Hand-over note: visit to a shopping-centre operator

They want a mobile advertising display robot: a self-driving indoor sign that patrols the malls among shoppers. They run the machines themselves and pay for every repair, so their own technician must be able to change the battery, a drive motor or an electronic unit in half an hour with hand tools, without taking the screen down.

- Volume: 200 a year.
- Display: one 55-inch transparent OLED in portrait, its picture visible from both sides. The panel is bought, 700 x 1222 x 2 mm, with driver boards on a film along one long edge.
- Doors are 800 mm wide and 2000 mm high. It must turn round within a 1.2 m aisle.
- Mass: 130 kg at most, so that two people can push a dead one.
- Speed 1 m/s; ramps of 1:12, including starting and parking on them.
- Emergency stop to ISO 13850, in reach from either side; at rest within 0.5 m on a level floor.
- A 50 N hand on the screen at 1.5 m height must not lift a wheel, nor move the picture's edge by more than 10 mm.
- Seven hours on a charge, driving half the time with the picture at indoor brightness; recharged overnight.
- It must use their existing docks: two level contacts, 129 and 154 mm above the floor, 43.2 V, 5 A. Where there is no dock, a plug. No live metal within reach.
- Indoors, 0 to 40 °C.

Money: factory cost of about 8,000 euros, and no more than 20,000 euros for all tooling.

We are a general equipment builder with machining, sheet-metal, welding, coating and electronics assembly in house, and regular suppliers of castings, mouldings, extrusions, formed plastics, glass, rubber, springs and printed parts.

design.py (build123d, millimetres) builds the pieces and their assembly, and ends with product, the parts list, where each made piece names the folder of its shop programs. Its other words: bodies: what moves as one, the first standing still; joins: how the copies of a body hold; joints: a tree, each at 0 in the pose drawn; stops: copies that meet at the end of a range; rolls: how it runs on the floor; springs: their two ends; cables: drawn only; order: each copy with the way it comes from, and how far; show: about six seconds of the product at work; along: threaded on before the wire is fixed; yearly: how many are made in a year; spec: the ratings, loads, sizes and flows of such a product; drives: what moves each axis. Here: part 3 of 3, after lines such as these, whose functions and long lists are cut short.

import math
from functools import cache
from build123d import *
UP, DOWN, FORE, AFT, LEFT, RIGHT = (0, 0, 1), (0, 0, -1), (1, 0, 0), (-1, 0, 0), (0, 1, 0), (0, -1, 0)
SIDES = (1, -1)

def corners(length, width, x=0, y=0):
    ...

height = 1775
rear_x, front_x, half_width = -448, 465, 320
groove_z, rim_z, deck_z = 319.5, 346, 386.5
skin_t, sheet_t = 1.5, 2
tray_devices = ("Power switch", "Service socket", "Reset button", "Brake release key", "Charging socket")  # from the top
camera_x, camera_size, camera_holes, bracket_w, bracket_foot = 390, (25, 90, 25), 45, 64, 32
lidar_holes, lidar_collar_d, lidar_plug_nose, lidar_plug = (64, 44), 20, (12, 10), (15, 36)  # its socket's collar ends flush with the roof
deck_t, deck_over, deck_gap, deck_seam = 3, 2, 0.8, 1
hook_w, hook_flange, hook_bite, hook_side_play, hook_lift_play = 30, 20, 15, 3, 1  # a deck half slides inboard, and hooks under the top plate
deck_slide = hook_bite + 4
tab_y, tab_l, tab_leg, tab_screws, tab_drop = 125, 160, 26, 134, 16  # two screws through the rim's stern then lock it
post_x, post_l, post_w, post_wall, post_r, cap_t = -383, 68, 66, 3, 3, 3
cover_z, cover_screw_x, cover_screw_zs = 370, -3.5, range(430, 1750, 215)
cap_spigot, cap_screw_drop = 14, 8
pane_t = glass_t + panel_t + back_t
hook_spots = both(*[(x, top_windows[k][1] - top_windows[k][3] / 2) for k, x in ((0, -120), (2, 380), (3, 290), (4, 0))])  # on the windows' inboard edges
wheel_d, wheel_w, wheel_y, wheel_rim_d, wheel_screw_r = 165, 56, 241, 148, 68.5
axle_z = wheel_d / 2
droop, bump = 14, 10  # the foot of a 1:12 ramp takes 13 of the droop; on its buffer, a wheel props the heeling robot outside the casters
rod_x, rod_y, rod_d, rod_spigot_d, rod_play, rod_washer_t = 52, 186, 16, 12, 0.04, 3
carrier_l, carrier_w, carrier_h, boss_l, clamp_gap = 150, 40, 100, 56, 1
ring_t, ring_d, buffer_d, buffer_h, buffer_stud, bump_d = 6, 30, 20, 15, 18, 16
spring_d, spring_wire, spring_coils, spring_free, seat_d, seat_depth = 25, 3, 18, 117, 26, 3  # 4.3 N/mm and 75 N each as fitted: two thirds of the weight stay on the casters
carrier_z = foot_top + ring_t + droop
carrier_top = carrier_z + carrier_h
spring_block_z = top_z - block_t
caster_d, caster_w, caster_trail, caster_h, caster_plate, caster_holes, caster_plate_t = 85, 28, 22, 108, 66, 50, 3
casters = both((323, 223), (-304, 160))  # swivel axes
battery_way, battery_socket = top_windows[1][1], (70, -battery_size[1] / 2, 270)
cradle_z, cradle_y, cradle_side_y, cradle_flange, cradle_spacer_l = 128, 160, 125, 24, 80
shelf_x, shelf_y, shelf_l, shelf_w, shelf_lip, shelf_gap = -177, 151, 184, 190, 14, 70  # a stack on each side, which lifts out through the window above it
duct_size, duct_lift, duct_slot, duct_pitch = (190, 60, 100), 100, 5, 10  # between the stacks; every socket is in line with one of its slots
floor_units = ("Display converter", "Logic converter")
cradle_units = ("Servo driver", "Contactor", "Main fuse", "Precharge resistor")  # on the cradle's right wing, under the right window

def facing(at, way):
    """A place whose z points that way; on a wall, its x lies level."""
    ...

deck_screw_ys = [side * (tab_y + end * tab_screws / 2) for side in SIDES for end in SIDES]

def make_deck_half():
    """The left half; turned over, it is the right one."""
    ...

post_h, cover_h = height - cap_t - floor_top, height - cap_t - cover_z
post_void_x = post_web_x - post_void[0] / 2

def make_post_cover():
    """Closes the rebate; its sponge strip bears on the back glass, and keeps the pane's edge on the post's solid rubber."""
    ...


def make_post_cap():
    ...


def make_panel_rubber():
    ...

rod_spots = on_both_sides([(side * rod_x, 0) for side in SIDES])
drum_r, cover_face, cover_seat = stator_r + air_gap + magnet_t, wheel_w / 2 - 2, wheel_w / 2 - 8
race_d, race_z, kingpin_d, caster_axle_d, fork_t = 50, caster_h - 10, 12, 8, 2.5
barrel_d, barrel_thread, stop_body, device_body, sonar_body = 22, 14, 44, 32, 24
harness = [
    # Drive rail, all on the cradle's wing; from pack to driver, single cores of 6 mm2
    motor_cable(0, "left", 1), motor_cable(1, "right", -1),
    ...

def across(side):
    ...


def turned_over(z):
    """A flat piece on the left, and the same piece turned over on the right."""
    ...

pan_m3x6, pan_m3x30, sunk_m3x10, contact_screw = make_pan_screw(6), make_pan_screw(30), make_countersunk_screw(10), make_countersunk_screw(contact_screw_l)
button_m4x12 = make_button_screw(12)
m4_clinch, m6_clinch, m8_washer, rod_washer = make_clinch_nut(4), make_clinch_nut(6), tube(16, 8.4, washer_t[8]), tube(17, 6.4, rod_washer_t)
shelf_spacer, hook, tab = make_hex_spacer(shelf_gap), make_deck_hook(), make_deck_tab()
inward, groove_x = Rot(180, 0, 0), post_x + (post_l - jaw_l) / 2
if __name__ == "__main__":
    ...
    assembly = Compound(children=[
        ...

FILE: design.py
        facing((groove_x, -pane_t / 2, cover_z + cover_h / 2), RIGHT) * make_panel_rubber(),  # Panel rubber-1
        Pos(post_x, 0, cover_z) * make_post_cover(),  # Post cover-1
        *[facing((post_x + cover_screw_x, post_w / 2, z), LEFT) * sunk_m3x10 for z in cover_screw_zs],  # Cover screw
        Pos(post_x, 0, height - cap_t) * make_post_cap(),  # Post cap-1
        facing((post_x + post_void_x, post_w / 2, height - cap_t - cap_screw_drop), LEFT) * sunk_m3x10,  # Cap screw-1
        *[at * make_deck_half() for at in turned_over(deck_z + deck_t / 2)],  # Deck half
        *[Pos(x, y, deck_z) * Rot(0, 0, 180 * (y < 0)) * Pos(0, hook_side_play) * hook for x, y in hook_spots],  # Deck hook
        *[Pos(rear_x + skin_t, side * tab_y, deck_z) * tab for side in SIDES],  # Deck tab
        *[facing((rear_x + skin_t + sheet_t, y, deck_z - tab_drop), FORE) * m4_clinch for y in deck_screw_ys],  # Deck nut
        *[facing((rear_x, y, deck_z - tab_drop), AFT) * button_m4x12 for y in deck_screw_ys],  # Deck screw
    ])


# ---------------------------------------------------------------- Product

def named(piece, first, last=None):
    return [f"{piece}-{k}" for k in (range(first, last + 1) if last else range(1, first + 1))]


def nth(piece, k, count=1):
    """The k-th run of so many copies, from 0."""
    return named(piece, k * count + 1, (k + 1) * count)


def put(copies, way=UP, far=60):
    return {"put": [copies] if isinstance(copies, str) else copies, "from": way, "travel": far}


def group(name, steps, way, far):
    return [{"group": name, "steps": steps}, put("@" + name, way, far)]


def clamp_group(k, *more):
    return {"group": f"clamp {k}", "steps": [put(f"Battery clamp-{k}"), put(f"Battery mat-{k}", DOWN, 20), *more]}


def thread(d, pitch, start, end, male=False):
    return {"male": male, "d": d, "pitch": pitch, "from": start, "to": end}


def made(folder, material, finish, threads=None):
    return {"folder": folder, "material": material, "finish": finish, **({"threads": threads} if threads else {})}


def bought(name, finish, material, grams, threads=None):
    return {"bought": name, "finish": finish, "material": material, "grams": grams, **({"threads": threads} if threads else {})}


STEEL, SHEET, ALUMINIUM, PROFILE = "mild steel S235", "steel DC01", "aluminium 6061-T6", "aluminium 6063-T6"
LIGHT_SHEET = "aluminium 5052-H32"
EPDM, SPONGE = "rubber EPDM", "foam"  # solid, and soft closed-cell EPDM
WHITE, BLACK, DARK, ZINC, LIGHT = "#f2f2f2 paint", "#1e1e1e paint", "#272727 paint", "zinc steel", "#aeeaff plastic"
HUB_MOTOR = "6.5 inch brushless servo hub motor, direct drive, 24-48 V, 6 N m rated, 18 N m peak, with spring-applied brake 6 N m 38 V 10 W, 4096-count encoder and 6003-2RS bearings"
CASTER = "swivel plate caster 85 x 28, polyurethane tread on a nylon core, 80 kg"
PANEL = "55 inch transparent OLED panel 700 x 1222, 24 V 75 W, with 10-point touch film and source boards"
barrel = [thread(barrel_d, 1, (0, 0, 0), (0, 0, -barrel_thread), True)]


def spacer_threads(length, d=4, pitch=0.7):
    return [thread(d, pitch, (0, 0, 0), (0, 0, -8), True), thread(d, pitch, (0, 0, length), (0, 0, length - 2.5 * d))]


standard_parts = {
    "ISO4762 M4x8": ("Battery screw", "Unit screw", "Duct screw", "Shelf screw", "Speaker screw", "Bracket screw", "Lug screw", "Lidar screw", "Rail screw"),
    "ISO4762 M4x12": ("Nose screw",), "ISO4762 M4x30": ("Fan screw",), "ISO4762 M6x10": ("Caster screw", "Cradle screw"), "ISO4762 M6x16": ("Cheek screw", "Top screw"),
    "ISO4762 M6x20": ("Foot screw", "Rod screw", "Bump screw", "Clamp screw", "Upright screw", "Post screw", "Post foot screw"), "ISO4762 M6x30": ("Rail bolt",), "ISO4762 M8x100": ("Post bolt",),
    "ISO7380 M4x12": ("Block screw", "Deck screw"), "ISO7045 M3x6": ("Board screw", "Camera screw", "Stop box screw"), "ISO7045 M3x30": ("Light screw",),
    "ISO10642 M3x16": ("Contact screw",), "ISO4032 M3": ("Contact nut",), "ISO7040 M6": ("Rail nut",), "ISO7040 M8": ("Post nut",),
    "ISO7089 M4": ("Duct washer",), "ISO7089 M6": ("Post screw washer",), "ISO7089 M8": ("Post washer",), "ISO2338 6x18": ("Foot dowel",),
    "CLINCH M4": ("Unit nut", "Cradle nut", "Shell nut", "Deck nut"), "CLINCH M6": ("Cheek nut",), "STANDOFF M3x10": ("Board standoff",), "INSERT M4x8": ("Nose insert",),
}
pieces = {
    "Floor plate": made("floor_plate", STEEL, DARK), "Caster bridge": made("caster_bridge", STEEL, DARK),
    "Post cheek": made("post_cheek", STEEL, ZINC), "Post bracket": made("post_bracket", STEEL, ZINC), "Upright": made("upright", ALUMINIUM, "aluminium"),
    "Foot block": made("foot_block", ALUMINIUM, "aluminium"), "Spring block": made("spring_block", ALUMINIUM, "aluminium"),
    "Wheel carrier": made("wheel_carrier", ALUMINIUM, "aluminium"), "Axle cap": made("axle_cap", "structural steel S355", ZINC),
    "Guide rod": made("guide_rod", "hardened shaft steel", "chrome"), "Bump post": made("bump_post", "free-cutting steel 11SMnPb30", ZINC),
    "Suspension spring": made("suspension_spring", "spring steel", "blackened steel"), "Rebound ring": made("rebound_ring", EPDM, "black rubber"),
    "Bush sleeve": made("bush_sleeve", STEEL, ZINC), "Rail collar": made("rail_collar", STEEL, ZINC),
    "Battery cradle": made("battery_cradle", SHEET, ZINC), "Battery clamp": made("battery_clamp", SHEET, ZINC), "Battery mat": made("battery_mat", SPONGE, "black rubber"),
    "Lower shelf": made("lower_shelf", SHEET, ZINC), "Upper shelf": made("upper_shelf", SHEET, ZINC), "Camera bracket": made("camera_bracket", SHEET, ZINC),
    "Power board": made("power_board", "FR4", "green plastic"), "Controller board": made("controller_board", "FR4", "green plastic"),
    "Nose": made("nose", "ABS", WHITE), "Nose post": made("nose_post", "ABS", "white plastic"), "Camera window": made("camera_window", "acrylic", "#202020 plastic"),
    "Shell": made("shell", SHEET, WHITE), "Slot wall": made("slot_wall", SHEET, WHITE), "Slot roof": made("slot_roof", SHEET, WHITE),
    "Switch tray": made("switch_tray", SHEET, WHITE), "Shell lug": made("shell_lug", SHEET, WHITE), "Stop box": made("stop_box", ALUMINIUM, "#f2c200 paint"),
    "Contact block": made("contact_block", "PC V0", "white plastic"), "Charging contact": made("charging_contact", "copper", "nickel"),
    "Top plate": made("top_plate", STEEL, WHITE), "Groove band": made("groove_band", SHEET, WHITE), "Rim ring": made("rim_ring", SHEET, WHITE), "Rim": made("rim", SHEET, WHITE),
    "Front diffuser": made("front_diffuser", "acrylic", LIGHT), "Rear diffuser": made("rear_diffuser", "acrylic", LIGHT),
    "Deck half": made("deck_half", LIGHT_SHEET, DARK), "Deck hook": made("deck_hook", LIGHT_SHEET, DARK), "Deck tab": made("deck_tab", LIGHT_SHEET, DARK),
    "Post": made("post", PROFILE, BLACK), "Post cover": made("post_cover", PROFILE, BLACK), "Post cap": made("post_cap", ALUMINIUM, BLACK),
    "Glass rail": made("glass_rail", STEEL, DARK), "Rail rubber": made("rail_rubber", EPDM, "black rubber"), "Cover rubber": made("cover_rubber", SPONGE, "black rubber"),
    "Setting strip": made("setting_strip", EPDM, "black rubber"), "Panel rubber": made("panel_rubber", EPDM, "black rubber"),
    "Cover glass": bought("toughened glass 783 x 1446 x 4, drilled, edges polished", "clear", "glass", 11320),
    "Back glass": bought("toughened glass 763 x 1446 x 3, drilled, edges polished", "clear", "glass", 8270),
    "Interlayer": bought("clear optical interlayer 2 thick, soft urethane, bonded cold", "clear", "TPE", 550),
    "Glass bush": bought("EPDM glazing bush 10 x 16 x 9", "black rubber", "rubber", 1.3),
    "OLED panel": bought(PANEL, "#0a1222 plastic", "glass", 3200), "Source board": bought(PANEL, "green plastic", "FR4", 35),
    "Hub motor stator": bought(HUB_MOTOR, "steel", "steel", 1500), "Hub motor winding": bought(HUB_MOTOR, "copper", "copper", 520),
    "Hub motor encoder": bought(HUB_MOTOR, "green plastic", "FR4", 12), "Hub motor rotor": bought(HUB_MOTOR, BLACK, "aluminium", 1020,
        [thread(4, 0.7, at.position + Vector(0, 0, cover_seat), at.position + Vector(0, 0, cover_seat - 10)) for at in PolarLocations(wheel_screw_r, 6)]),
    "Hub motor brake": bought(HUB_MOTOR, ZINC, "steel", 520), "Hub motor brake disc": bought(HUB_MOTOR, "#6b5a45 plastic", "bakelite", 20),
    "Hub motor cover": bought(HUB_MOTOR, BLACK, "aluminium", 220), "Tyre": bought(HUB_MOTOR, "black rubber", "rubber", 380),
    "Hub bearing inner ring": bought(HUB_MOTOR, "steel", "steel", 14), "Hub bearing outer ring": bought(HUB_MOTOR, "steel", "steel", 25),
    "Caster plate": bought(CASTER, "blackened steel", "steel", 150), "Caster fork": bought(CASTER, "blackened steel", "steel", 170),
    "Caster wheel": bought(CASTER, "#151515 plastic", "PA6", 150),
    "Guide bush": bought("linear ball bushing LM16UU, 16 x 28 x 37, sealed", "steel", "steel", 69), "Spring washer": bought("washer 19 x 34 x 3, ISO 7089", ZINC, "steel", 14.7),

    "Buffer": bought("rubber buffer 20 x 15 with M6 x 18 stud", "black rubber", "rubber", 12, [thread(6, 1, (0, 0, 0), (0, 0, buffer_stud), True)]),
    "Rod washer": bought("heavy washer 6.4 x 17 x 3, DIN 7349", ZINC, "steel", 4.6), "Lug washer": bought("heavy washer 4.3 x 12 x 1.6, DIN 7349", ZINC, "steel", 1.2),
    "Battery": bought("LiFePO4 battery pack 38.4 V 25 Ah, with protection board, thermistor and charge counter on CAN", "#2456a8 plastic", "ABS", 9000),
    "Battery plug": bought("keyed battery plug, two poles of 60 V 70 A and four signal pins", "black plastic", "PA6-GF30", 45),
    "Servo driver": bought("dual hub servo driver 24-48 V, 2 x 15 A rated, 30 A peak, CAN, with 12 V logic supply, quick-stop and torque-off inputs and brake terminals", BLACK, "aluminium", 430),
    "Display converter": bought("DC-DC converter 30-60 V to 24 V 6 A", "aluminium", "aluminium", 320),
    "Logic converter": bought("DC-DC converter 30-60 V to 12 V 8 A", "aluminium", "aluminium", 320),
    "Contactor": bought("DC contactor 60 V 50 A with mirror contact, coil 12 V 3 W", "black plastic", "PA6-GF30", 190),
    "Safety relay": bought("safety relay 24 V 3 W, two channels with cross-short detection, monitored reset, force-guided contacts 60 V 2 A: one instant, three delayed by 1 s",
                           "#e8c020 plastic", "PA6", 320),
    "Precharge resistor": bought("aluminium-cased resistor 47 ohm 25 W", "aluminium", "aluminium", 14),
    "Main fuse": bought("two-way fuse block with 40 A and 10 A 58 V fuses", "black plastic", "PA6-GF30", 60),
    "Router": bought("Wi-Fi router module 12 V 3 W", DARK, "aluminium", 180), "Antenna": bought("adhesive Wi-Fi antenna 2.4 and 5 GHz", "black plastic", "ABS", 8),
    "Inertial sensor": bought("six-axis inertial sensor, USB 5 V", "#c0281e paint", "aluminium", 40),
    "Navigation computer": bought("fanless navigation computer 12 V 15 W", DARK, "aluminium", 850),
    "Media board": bought("quad-core media board 12 V 10 W, with amplifier and heat sink", "green plastic", "FR4", 160),
    "Timing board": bought("OLED timing controller board 24 V, HDMI in", "green plastic", "FR4", 110),
    "Lidar": bought("single-line lidar scanner, 905 nm, 270 degrees, 25 m, 12 V 4 W, with keyed socket", "#101010 plastic", "PC", 260,
                    [thread(4, 0.7, (*spot, 0), (*spot, -9)) for spot in corners(*lidar_holes)]),
    "Lidar plug": bought("keyed push-pull plug 12 mm, 8-pole, moulded on its lead", "black plastic", "PA6", 12),
    "Contact sleeve": bought("tinned brass spacer 3.2 x 6 x 7", "tin", "brass", 1.2), "Contact washer": bought("tinned brass washer 3.2 x 9 x 0.8, ISO 7093", "tin", "brass", 0.4),
    "Ring terminal": bought("angled ring terminal M3 for 1.5 mm2, tinned copper", "tin", "copper", 0.9),
    "Cone washer": bought("conical spring washer M3, DIN 6796", ZINC, "spring steel", 0.15),
    "Depth camera": bought("depth camera 79 x 63 degrees, USB 5 V 2 W", DARK, "aluminium", 75,
                           [thread(3, 0.5, (side * camera_holes / 2, 0, 0), (side * camera_holes / 2, 0, 6)) for side in SIDES]),
    "Emergency stop button": bought("emergency stop button 22 mm, latching, two normally closed contacts, 24 V 3 A", "#d81e1e plastic", "PC", 45, barrel),
    "Power switch": bought("latching power switch 22 mm, 48 V 10 A", "steel", "stainless steel 304", 40, barrel),
    "Service socket": bought("USB panel socket 22 mm", "black plastic", "PA6", 20, barrel),
    "Charging socket": bought("keyed charging socket 22 mm, 2-pole, 60 V 10 A, with break contact", "black plastic", "PA6", 25, barrel),
    "Reset button": bought("push button 22 mm, normally open, 24 V 3 A", "#2b62c4 plastic", "PC", 25, barrel),
    "Brake release key": bought("key switch 22 mm, one make and one break contact, 48 V 3 A", "nickel", "brass", 45, barrel),
    "Sonar": bought("ultrasonic range sensor 22 mm, 0.03 to 2.5 m, 12 V 0.2 W, pulse output", "white plastic", "ABS", 15, barrel),
    "Ring nut": bought("panel nut M22 x 1", "nickel", "brass", 6, [thread(barrel_d, 1, (0, 0, 0), (0, 0, 4))]),
    "Fan": bought("fan 80 x 25, 12 V 2 W", "black plastic", "PBT-GF30", 80), "Speaker": bought("speaker 80 mm, 8 ohm 10 W", "blackened steel", "steel", 240),
    "Front LED strip": bought("adhesive LED strip 12 V 1.5 W, 200 long, ice blue", LIGHT, "silicone", 6),
    "Rear LED strip": bought("adhesive LED strip 12 V 1.5 W, 200 long, ice blue", LIGHT, "silicone", 6),
    "Cable clip": bought("adhesive cable tie mount 14 x 14 with tie", "white plastic", "PA6", 0.7), "Cable bush": bought("push-in cable bush for a 10 mm hole", "black plastic", "PA6", 0.1),
    "Bundle clip": bought("adhesive cable tie mount 26 x 26 with tie", "white plastic", "PA6", 2), "Plate bush": bought("push-in cable bush for a 10 mm hole in 4 mm plate", "black plastic", "PA6", 0.2),
    "Cable duct": bought("slotted wiring duct 60 x 100, 190 long", "#8a8a8a plastic", "PVC", 90),
    "Duct spacer": bought("hexagon spacer M4 x 100, male-female", ZINC, "steel", 42, spacer_threads(duct_lift)),
    "Cradle spacer": bought("hexagon spacer M6 x 80, male-female", ZINC, "steel", 52, spacer_threads(cradle_spacer_l, 6, 1)),
    "Post bush": bought("push-in cable bush for a 10 mm hole in 3 mm plate", "black plastic", "PA6", 0.2),
    "Shelf spacer": bought("hexagon spacer M4 x 70, male-female", ZINC, "steel", 29, spacer_threads(shelf_gap)),
    "Hub screw": {"bought": "ISO7380 M4x12", "finish": ZINC},
    **{name: {"bought": "ISO10642 M3x10", "finish": "blackened steel"} for name in ("Cover screw", "Cap screw")},
    **{name: {"bought": size} for size, names in standard_parts.items() for name in names},
}

bodies, joints, stops, springs, drives, wheels = {"frame": []}, [], [], [], [], []
suspension_steps, caster_steps = [], []
for k, (hand, side) in enumerate(zip(("left", "right"), SIDES)):
    carrier_body, wheel_body, slide = f"{hand} carrier", f"{hand} drive wheel", f"{hand} suspension"
    fixed = [*nth("Hub motor stator", k), *nth("Hub motor winding", k), *nth("Hub motor encoder", k), *nth("Hub motor brake", k), *nth("Hub bearing inner ring", k, 2)]
    turning = [*nth("Hub motor rotor", k), *nth("Hub motor cover", k), *nth("Hub motor brake disc", k), *nth("Tyre", k), *nth("Hub bearing outer ring", k, 2)]
    in_bores = [nth("Guide bush", k, 2), nth("Bush sleeve", k, 2), nth("Guide bush", k + 2, 2), nth("Spring washer", k, 2)]
    bodies[carrier_body] = [*nth("Wheel carrier", k), *sum(in_bores, []), *nth("Axle cap", k), *nth("Clamp screw", k, 4), *fixed]
    bodies[wheel_body] = turning + nth("Hub screw", k, 6)
    joints += [{"name": slide, "type": "slide", "on": "frame", "moves": carrier_body, "at": [0, side * rod_y, carrier_z + carrier_h / 2], "axis": UP, "range": [-droop, bump]},
               {"name": f"{hand} wheel", "type": "hinge", "on": carrier_body, "moves": wheel_body, "at": [0, side * wheel_y, axle_z], "axis": LEFT}]
    stops += [{"joint": slide, "at": bump, "between": [f"Wheel carrier-{k + 1}", f"Buffer-{k + 1}"]},
              {"joint": slide, "at": -droop, "between": [f"Wheel carrier-{k + 1}", f"Rebound ring-{2 * k + 1}"]}]
    springs += [{"copy": copy, "from": [carrier_body, [x, y, carrier_top]], "to": ["frame", [x, y, spring_block_z + seat_depth]]}
                for copy, (x, y) in zip(nth("Suspension spring", k, 2), rod_spots[2 * k:])]
    drives.append({"joint": f"{hand} wheel", "by": [fixed[0], turning[0]], "rated": 6, "peak": 18, "speed": 960, "brake": True})
    wheels.append([f"{hand} wheel", f"Tyre-{k + 1}"])
    suspension_steps += [
        {"group": f"{hand} slide", "steps": [put(nth("Wheel carrier", k)), *[put(copies, UP, 120) for copies in in_bores]]},
        {"group": f"{hand} bump stop", "steps": [put(nth("Spring block", k)), put(nth("Bump post", k), DOWN), put(nth("Bump screw", k)), put(nth("Buffer", k), DOWN)]},
        *group(f"{hand} strut", [put(nth("Foot block", k)), put(nth("Foot dowel", k, 2)), put(nth("Guide rod", k, 2)), put(nth("Rod washer", k, 2), DOWN), put(nth("Rod screw", k, 2), DOWN),
                                 put(nth("Rebound ring", k, 2), UP, 260), put(f"@{hand} slide", UP, 280), put(nth("Suspension spring", k, 2), UP, 200),
                                 put(f"@{hand} bump stop", UP, 180), put(nth("Rod washer", k + 2, 2)), put(nth("Rod screw", k + 2, 2))], UP, 300),
        put(nth("Foot screw", k, 4)),
        *group(f"{hand} motor", [put(fixed + turning), put(nth("Hub screw", k, 6), across(side))], DOWN, 200),  # the motor comes with its cover screws fitted
        put(nth("Axle cap", k), DOWN), put(nth("Clamp screw", k, 4), DOWN)]
for k, (place, (x, y)) in enumerate(zip(("front left", "front right", "rear left", "rear right"), casters), 1):
    bodies[f"{place} fork"], bodies[f"{place} caster wheel"] = [f"Caster fork-{k}"], [f"Caster wheel-{k}"]
    joints += [{"name": f"{place} swivel", "type": "hinge", "on": "frame", "moves": f"{place} fork", "at": [x, y, race_z], "axis": UP},
               {"name": f"{place} caster", "type": "hinge", "on": f"{place} fork", "moves": f"{place} caster wheel", "at": [x - caster_trail, y, caster_d / 2], "axis": LEFT}]
    wheels.append([f"{place} caster", f"Caster wheel-{k}"])
    caster_steps.append(put([f"Caster plate-{k}", f"Caster fork-{k}", f"Caster wheel-{k}"], DOWN, 130))


def joined(how, host, copies):
    return [[host, copy, how] for copy in copies]


floor_clip_names, seat_clip_names, roof_clip_names = named("Cable clip", 9), named("Cable clip", 10, 11), named("Cable clip", 12, 15)
light_clip_names, post_clip_names, cover_clip_names = named("Cable clip", 16, 23), named("Cable clip", 24, 29), named("Cable clip", 30, 32)
deck_hooks = named("Deck hook", len(hook_spots))
joins = [
    *joined("weld", "Floor plate-1", named("Caster bridge", 4)),  # MIG fillets
    *joined("weld", "Shell-1", ["Slot wall-1", "Slot roof-1", "Switch tray-1"]), ["Slot wall-1", "Slot roof-1", "weld"],  # TIG, ground flush outside
    *joined("weld", "Shell-1", named("Shell lug", 8)),  # spot welds
    ["Groove band-1", "Top plate-1", "weld"], ["Rim ring-1", "Groove band-1", "weld"], ["Rim-1", "Rim ring-1", "weld"],  # TIG stitches inside
    *[join for k in (0, 1) for join in joined("weld", f"Deck half-{k + 1}", deck_hooks[k::2] + nth("Deck tab", k))],  # spot welds, dressed on top
    *joined("press", "Foot block-1", nth("Foot dowel", 0, 2)), *joined("press", "Foot block-2", nth("Foot dowel", 1, 2)),  # m6 in H7
    ["Battery-1", "Battery plug-1", "press"], ["Lidar-1", "Lidar plug-1", "press"],  # their sprung contacts grip
    # Nuts and standoffs are clinched, and the nose's knurled inserts are melted in
    *joined("press", "Post cheek-1", named("Cheek nut", 8)[::2]), *joined("press", "Post cheek-2", named("Cheek nut", 8)[1::2]),
    *joined("press", "Battery cradle-1", named("Cradle nut", 14)), *joined("press", "Shell-1", named("Shell nut", 4)), *joined("press", "Lower shelf-2", named("Unit nut", 4)),
    *joined("press", "Upper shelf-1", named("Board standoff", 9, 12) + named("Unit nut", 5, 8)), *joined("press", "Upper shelf-2", named("Board standoff", 13, 16) + named("Unit nut", 9, 12)),
    *joined("press", "Deck tab-1", nth("Deck nut", 0, 2)), *joined("press", "Deck tab-2", nth("Deck nut", 1, 2)),
    *joined("press", "Lower shelf-1", named("Board standoff", 8)), *[[f"Nose insert-{k}", f"Nose post-{k}", "press"] for k in range(1, 5)],
    *joined("glue", "Nose-1", named("Nose post", 4) + ["Camera window-1", "Antenna-1"]),  # solvent cement; the antenna's own tape
    # Strips, mats, rings and clips are self-adhesive
    *joined("glue", "Groove band-1", named("Front LED strip", 2) + named("Rear LED strip", 2)),
    *[[f"Battery clamp-{k}", f"Battery mat-{k}", "glue"] for k in range(1, 5)], *joined("glue", "Battery cradle-1", named("Battery mat", 5, 6)),
    *joined("glue", "Foot block-1", nth("Rebound ring", 0, 2)), *joined("glue", "Foot block-2", nth("Rebound ring", 1, 2)),
    *joined("glue", "Floor plate-1", floor_clip_names), *joined("glue", "Battery cradle-1", seat_clip_names), *joined("glue", "Top plate-1", roof_clip_names + light_clip_names),
    *joined("glue", "Post-1", post_clip_names), *joined("glue", "Post cover-1", cover_clip_names),
    *joined("glue", "Post cheek-1", named("Bundle clip", 2)), ["Battery clamp-2", "Bundle clip-3", "glue"],
    *joined("press", "Post-1", named("Post bush", 2)), ["Post cover-1", "Post bush-3", "press"],
    *joined("press", "Groove band-1", named("Cable bush", 4)), *joined("press", "Top plate-1", named("Plate bush", 2)),  # they snap in with small barbs
    *joined("glue", "Cover glass-1", ["OLED panel-1", "Interlayer-1", *named("Source board", 2)]),  # laminated in a clean room; the boards' own tape
    *joined("glue", "Back glass-1", ["OLED panel-1", "Interlayer-1"]),
    ["Cover rubber-1", "Post cover-1", "glue"], ["Panel rubber-1", "Post-1", "glue"], ["Setting strip-1", "Top plate-1", "glue"],
    ["Rail rubber-1", "Glass rail-1", "glue"], ["Rail rubber-2", "Glass rail-2", "glue"],
]

# Floor, shell, top frame and deck halves are coated after their last weld, before anything is fitted to them.
# The screws of casters, suspension, uprights and post go in with medium thread lock. The base is built on trestles, and set on its wheels before the display goes in.
order = [
    put("Floor plate-1"), put(named("Caster bridge", 4)), *caster_steps, put(named("Caster screw", 16), DOWN), *suspension_steps,
    put([f"{name}-1" for name in floor_units]), put(named("Unit screw", 8)), put(floor_clip_names), put(named("Cradle spacer", 4)),
    clamp_group(2, put("Bundle clip-3", RIGHT)), clamp_group(4),
    *group("cradle", [put("Battery cradle-1"), put(named("Cradle nut", 14) + seat_clip_names, DOWN), put(named("Battery mat", 5, 6)),
                      put([f"{name}-1" for name in cradle_units]), put(named("Unit screw", 9, 18)),
                      put(["@clamp 2", "@clamp 4"], UP, 200), put(named("Battery screw", 4)[1::2])], UP, 260),
    put(named("Cradle screw", 4)), put(named("Duct spacer", 2)), put("Cable duct-1", UP, 160), put(named("Duct washer", 2), UP, 150), put(named("Duct screw", 2), UP, 150),
    put(named("Shelf spacer", 8)),
    *group("media shelf", [put("Lower shelf-1"), put(named("Board standoff", 8), DOWN), put(["Media board-1", "Timing board-1"]), put(named("Board screw", 8))], UP, 200),
    *group("computer shelf", [put("Lower shelf-2"), put(named("Unit nut", 4), DOWN), put("Navigation computer-1"), put(named("Unit screw", 19, 22))], UP, 200),
    put(named("Shelf spacer", 9, 16)),
    *group("power shelf", [put("Upper shelf-1"), put(nth("Board standoff", 2, 4) + named("Unit nut", 5, 8), DOWN), put(["Power board-1", "Router-1"]),
                           put(nth("Board screw", 2, 4) + named("Unit screw", 23, 26))], UP, 130),
    *group("controller shelf", [put("Upper shelf-2"), put(nth("Board standoff", 3, 4) + named("Unit nut", 9, 12), DOWN), put(["Controller board-1", "Inertial sensor-1"]),
                                put(nth("Board screw", 3, 4) + named("Unit screw", 27, 28)), put("Safety relay-1"), put(named("Unit screw", 29, 30), UP, 130)], UP, 130),
    put(named("Shelf screw", 8)),
    *group("left cheek", [put("Post cheek-1"), put(["Cheek nut-1", "Cheek nut-3"], UP, 20), put(["Cheek nut-5", "Cheek nut-7"], DOWN, 20), put("Speaker-1", FORE, 100),
                          put(named("Speaker screw", 4) + named("Bundle clip", 2), FORE)], AFT, 150),
    *group("right cheek", [put("Post cheek-2"), put(["Cheek nut-2", "Cheek nut-4"], UP, 20), put(["Cheek nut-6", "Cheek nut-8"], DOWN, 20), put("Fan-1", FORE, 100),
                           put(named("Fan screw", 4), FORE)], AFT, 150),
    put(named("Cheek screw", 4), DOWN), put(named("Upright", 6), UP, 260), put(named("Upright screw", 6), DOWN),
    *group("camera", [put("Camera bracket-1"), put("Depth camera-1", FORE), put(named("Camera screw", 2), AFT)], DOWN, 100), put(named("Bracket screw", 2), DOWN),
    *group("nose", [put("Nose-1"), put(named("Nose post", 4), DOWN, 100), put(named("Nose insert", 4), DOWN), {"put": ["Camera window-1"], "path": [[-10, 0, 0], [0, 0, -80]]},
                    put("Antenna-1", DOWN, 100)], UP, 260),
    put(named("Nose screw", 4), DOWN),
    *group("shell", [
        put("Shell-1"), put("Slot wall-1", FORE, 420), put("Slot roof-1", UP, 120), put("Switch tray-1", FORE), put(named("Shell lug", 8), DOWN),
        put(named("Shell nut", 4), FORE),
        put([f"{name}-1" for name in tray_devices] + named("Sonar", 2), AFT, 80), put(named("Ring nut", 3, 9), FORE)], UP, 300),
    {"put": ["Lidar-1"], "path": [[0, 0, -sheet_t - 1], [150, 0, 0]]}, put(named("Lidar screw", 4)), put("Lidar plug-1"),
    put(named("Lug washer", 8)), put(named("Lug screw", 8)),
    *group("contacts", [put("Contact block-1"), put(named("Charging contact", 2), AFT), put(named("Contact screw", 4), AFT), put(named("Contact sleeve", 4), FORE),
                        put(named("Contact washer", 4), FORE), put(named("Ring terminal", 2), FORE), put(named("Cone washer", 4), FORE), put(named("Contact nut", 4), FORE)], AFT, 60),
    put(named("Block screw", 4), AFT),
    *group("top frame", [
        put("Top plate-1"), put("Groove band-1"), put("Rim ring-1"), put("Rim-1"), put(roof_clip_names, DOWN), put(named("Plate bush", 2), UP, 80),
        *[put(light_clip_names[k::2] + named("Cable bush", 4)[k::2], across(-side), 30) for k, side in enumerate(SIDES)],
        *[put(f"{end} {piece}-{k + 1}", (way, side, 0)) for piece in ("LED strip", "diffuser") for end, way in (("Front", 1), ("Rear", -1)) for k, side in enumerate(SIDES)],
        put(named("Light screw", 8))], UP, 100),
    put(named("Upright screw", 7, 12) + named("Top screw", 4)), put("Setting strip-1", UP, 100),
    *group("post", [put("Post-1"), put(["Panel rubber-1", *post_clip_names, "Post bush-2"], FORE), put("Post bush-1", RIGHT)], UP, 330), put(named("Post foot screw", 2), DOWN),
    put(named("Post bracket", 2), UP, 80), put("Post washer-1", LEFT), put("Post bolt-1", LEFT, 120), put("Post washer-2", RIGHT), put("Post nut-1", RIGHT),
    put(named("Post screw washer", 4)), put(named("Post screw", 4)),
    {"group": "left rail", "steps": [put("Glass rail-1"), put("Rail rubber-1", RIGHT)]}, {"group": "right rail", "steps": [put("Glass rail-2"), put("Rail rubber-2", LEFT)]},
    {"group": "display", "steps": [put("Cover glass-1"), put(["OLED panel-1", *named("Source board", 2)], LEFT), put("Interlayer-1", LEFT), put("Back glass-1", LEFT),
                                   put(named("Glass bush", 4), LEFT), put(named("Rail collar", 4), LEFT),
                                   put("@left rail", LEFT), put("@right rail", RIGHT), put(named("Rail bolt", 4), LEFT), put(named("Rail nut", 4), RIGHT)]},
    {"put": ["@display"], "path": [[0, 2, 0], [0, 0, 80], [900, 0, 0]]}, put(named("Rail screw", 12)),
    {"group": "post cover", "steps": [put("Post cover-1"), put(["Cover rubber-1", *cover_clip_names], RIGHT), put("Post bush-3", LEFT)]}, {"put": ["@post cover"], "path": [[0, 40, 0], [0, 0, 60], [0, 320, 0]]},
    put(named("Cover screw", len(cover_screw_zs)), LEFT), put("Post cap-1"), put("Cap screw-1", LEFT),
    *[step for k, (hand, side) in enumerate(zip(("left", "right"), SIDES)) for step in (
        *group(f"{hand} stop", [put(nth("Stop box", k)), put(nth("Emergency stop button", k), across(side), 100), put(nth("Ring nut", k), across(-side))], across(side), 60),
        put(nth("Stop box screw", k, 2), across(side)))],
    {"put": ["Battery-1"], "path": [[0, battery_way, 0], [0, 0, 280]]},
    *[step for k in (1, 3) for step in (clamp_group(k), {"put": [f"@clamp {k}"], "path": [[0, 0, 3], [0, 30, 0], [0, 0, 280]]})],
    put(named("Battery screw", 4)[::2], UP, 270), {"put": ["Battery plug-1"], "path": [[0, -25, 0], [0, 0, 150]]},
    *[step for k, (hand, side) in enumerate(zip(("left", "right"), SIDES)) for step in (
        {"group": f"{hand} deck", "steps": [put(nth("Deck half", k)), put(deck_hooks[k::2] + nth("Deck tab", k), DOWN), put(nth("Deck nut", k, 2), FORE)]},
        {"put": [f"@{hand} deck"], "path": [[0, side * deck_slide, 0], [0, 0, 90], [0, side * 350, 0]]})],
    put(named("Deck screw", 4), AFT),
]

swivels = [joint["name"] for joint in joints if joint["name"].endswith("swivel")]
product = {
    "name": "Mobile advertising display robot", "yearly": 200, "pieces": pieces, "bodies": bodies, "joins": joins, "joints": joints, "stops": stops, "springs": springs,
    "drives": drives, "rolls": {"along": FORE, "wheels": wheels}, "order": order,
    # Rails, all from the 38.4 V 25 Ah pack through its plug, which is the isolator, and the fuse block:
    #   38.4 V, 40 A fuse, 36 A peak: contactor, servo driver, then each hub motor by one lead with its phases, brake, encoder and thermistor.
    #   38.4 V, 10 A fuse, 5 A: power board, through the power switch to both converters. Dock contacts and charging socket feed back 43.2 V, 5 A through diodes,
    #   so they are dead to the touch. No circuit is over 44 V, and the metal needs no earth.
    #   38.4 V, 2 A fuse on the power board, behind the power switch: precharge relay and resistor, 0.8 A, which fill the driver before the contactor closes; and through
    #   a delayed contact of the safety relay both brakes, 0.55 A, by the driver's terminals. A transistor in their return releases them and then holds them at half
    #   voltage, 5 W; the controller reads that return back. The key bridges only the transistor, for pushing: a stop button or the power switch always sets the brakes.
    #   24 V, 3.6 A: display converter, safety relay, timing board, two micro-coax bundles up the post to the panel's source boards.
    #   12 V, 4 A: logic converter, controller board, and from there by three fuses navigation computer (lidar, camera, inertial sensor), media board (speaker, touch),
    #   and router, fan, lights and sonars. The controller reads the pack's charge and temperature on the driver's CAN lead.
    #   At that board the converter's lead ends in a three-way plug (JST VHR-3N: plus on 1, minus on 3), the two computers' leads in two-way ones (VHR-2N).
    #   12 V, 0.7 A, on a fuse of its own: controller, the driver's logic, and three contacts of the safety relay.
    # Stop circuit, category 1: each of the safety relay's two channels runs through one contact of each button. Its instant contact opens the driver's quick-stop input,
    # and the motors brake as hard as the tyres grip, 2.4 m/s2: 0.4 m from top speed. After 1 s its delayed contacts take the torque off, set the brakes, and drop the contactor,
    # whose coil is also fed through the break contacts of key and charging socket. It resets on the release of the reset button, if the contactor's mirror contact shows it open.
    # Mean draw, driving half the time with the panel dimmed to indoor light (50 W): 101 W of units, 11 W lost in the converters and 15 W for traction and brakes.
    # Driving without a pause at full brightness takes 170 W, and the pack then lasts 5.6 hours.
    "cables": harness,
    "spec": {"grams": 115000, "size": [None, None, height], "volts": 38.4, "watts": 130, "run_hours": 7, "celsius": [0, 40],  # the mean draw is an estimate; 250 W at most
             "loads": [{"on": "Cover glass-1", "newtons": 50, "way": LEFT, "at": [0, -pane_t / 2, 1500]}]},  # a hand on the screen
    "show": [{"light": True, "seconds": 0.5}, {"move": {"roll": 700}, "seconds": 2},
             {"move": {"left suspension": 9, "right suspension": 9}, "seconds": 0.4}, {"move": {"left suspension": 0, "right suspension": 0}, "seconds": 0.4},
             {"move": {"roll": 500, **{name: 180 for name in swivels}}, "seconds": 1}, {"move": {"roll": 0}, "seconds": 1.7}],
}
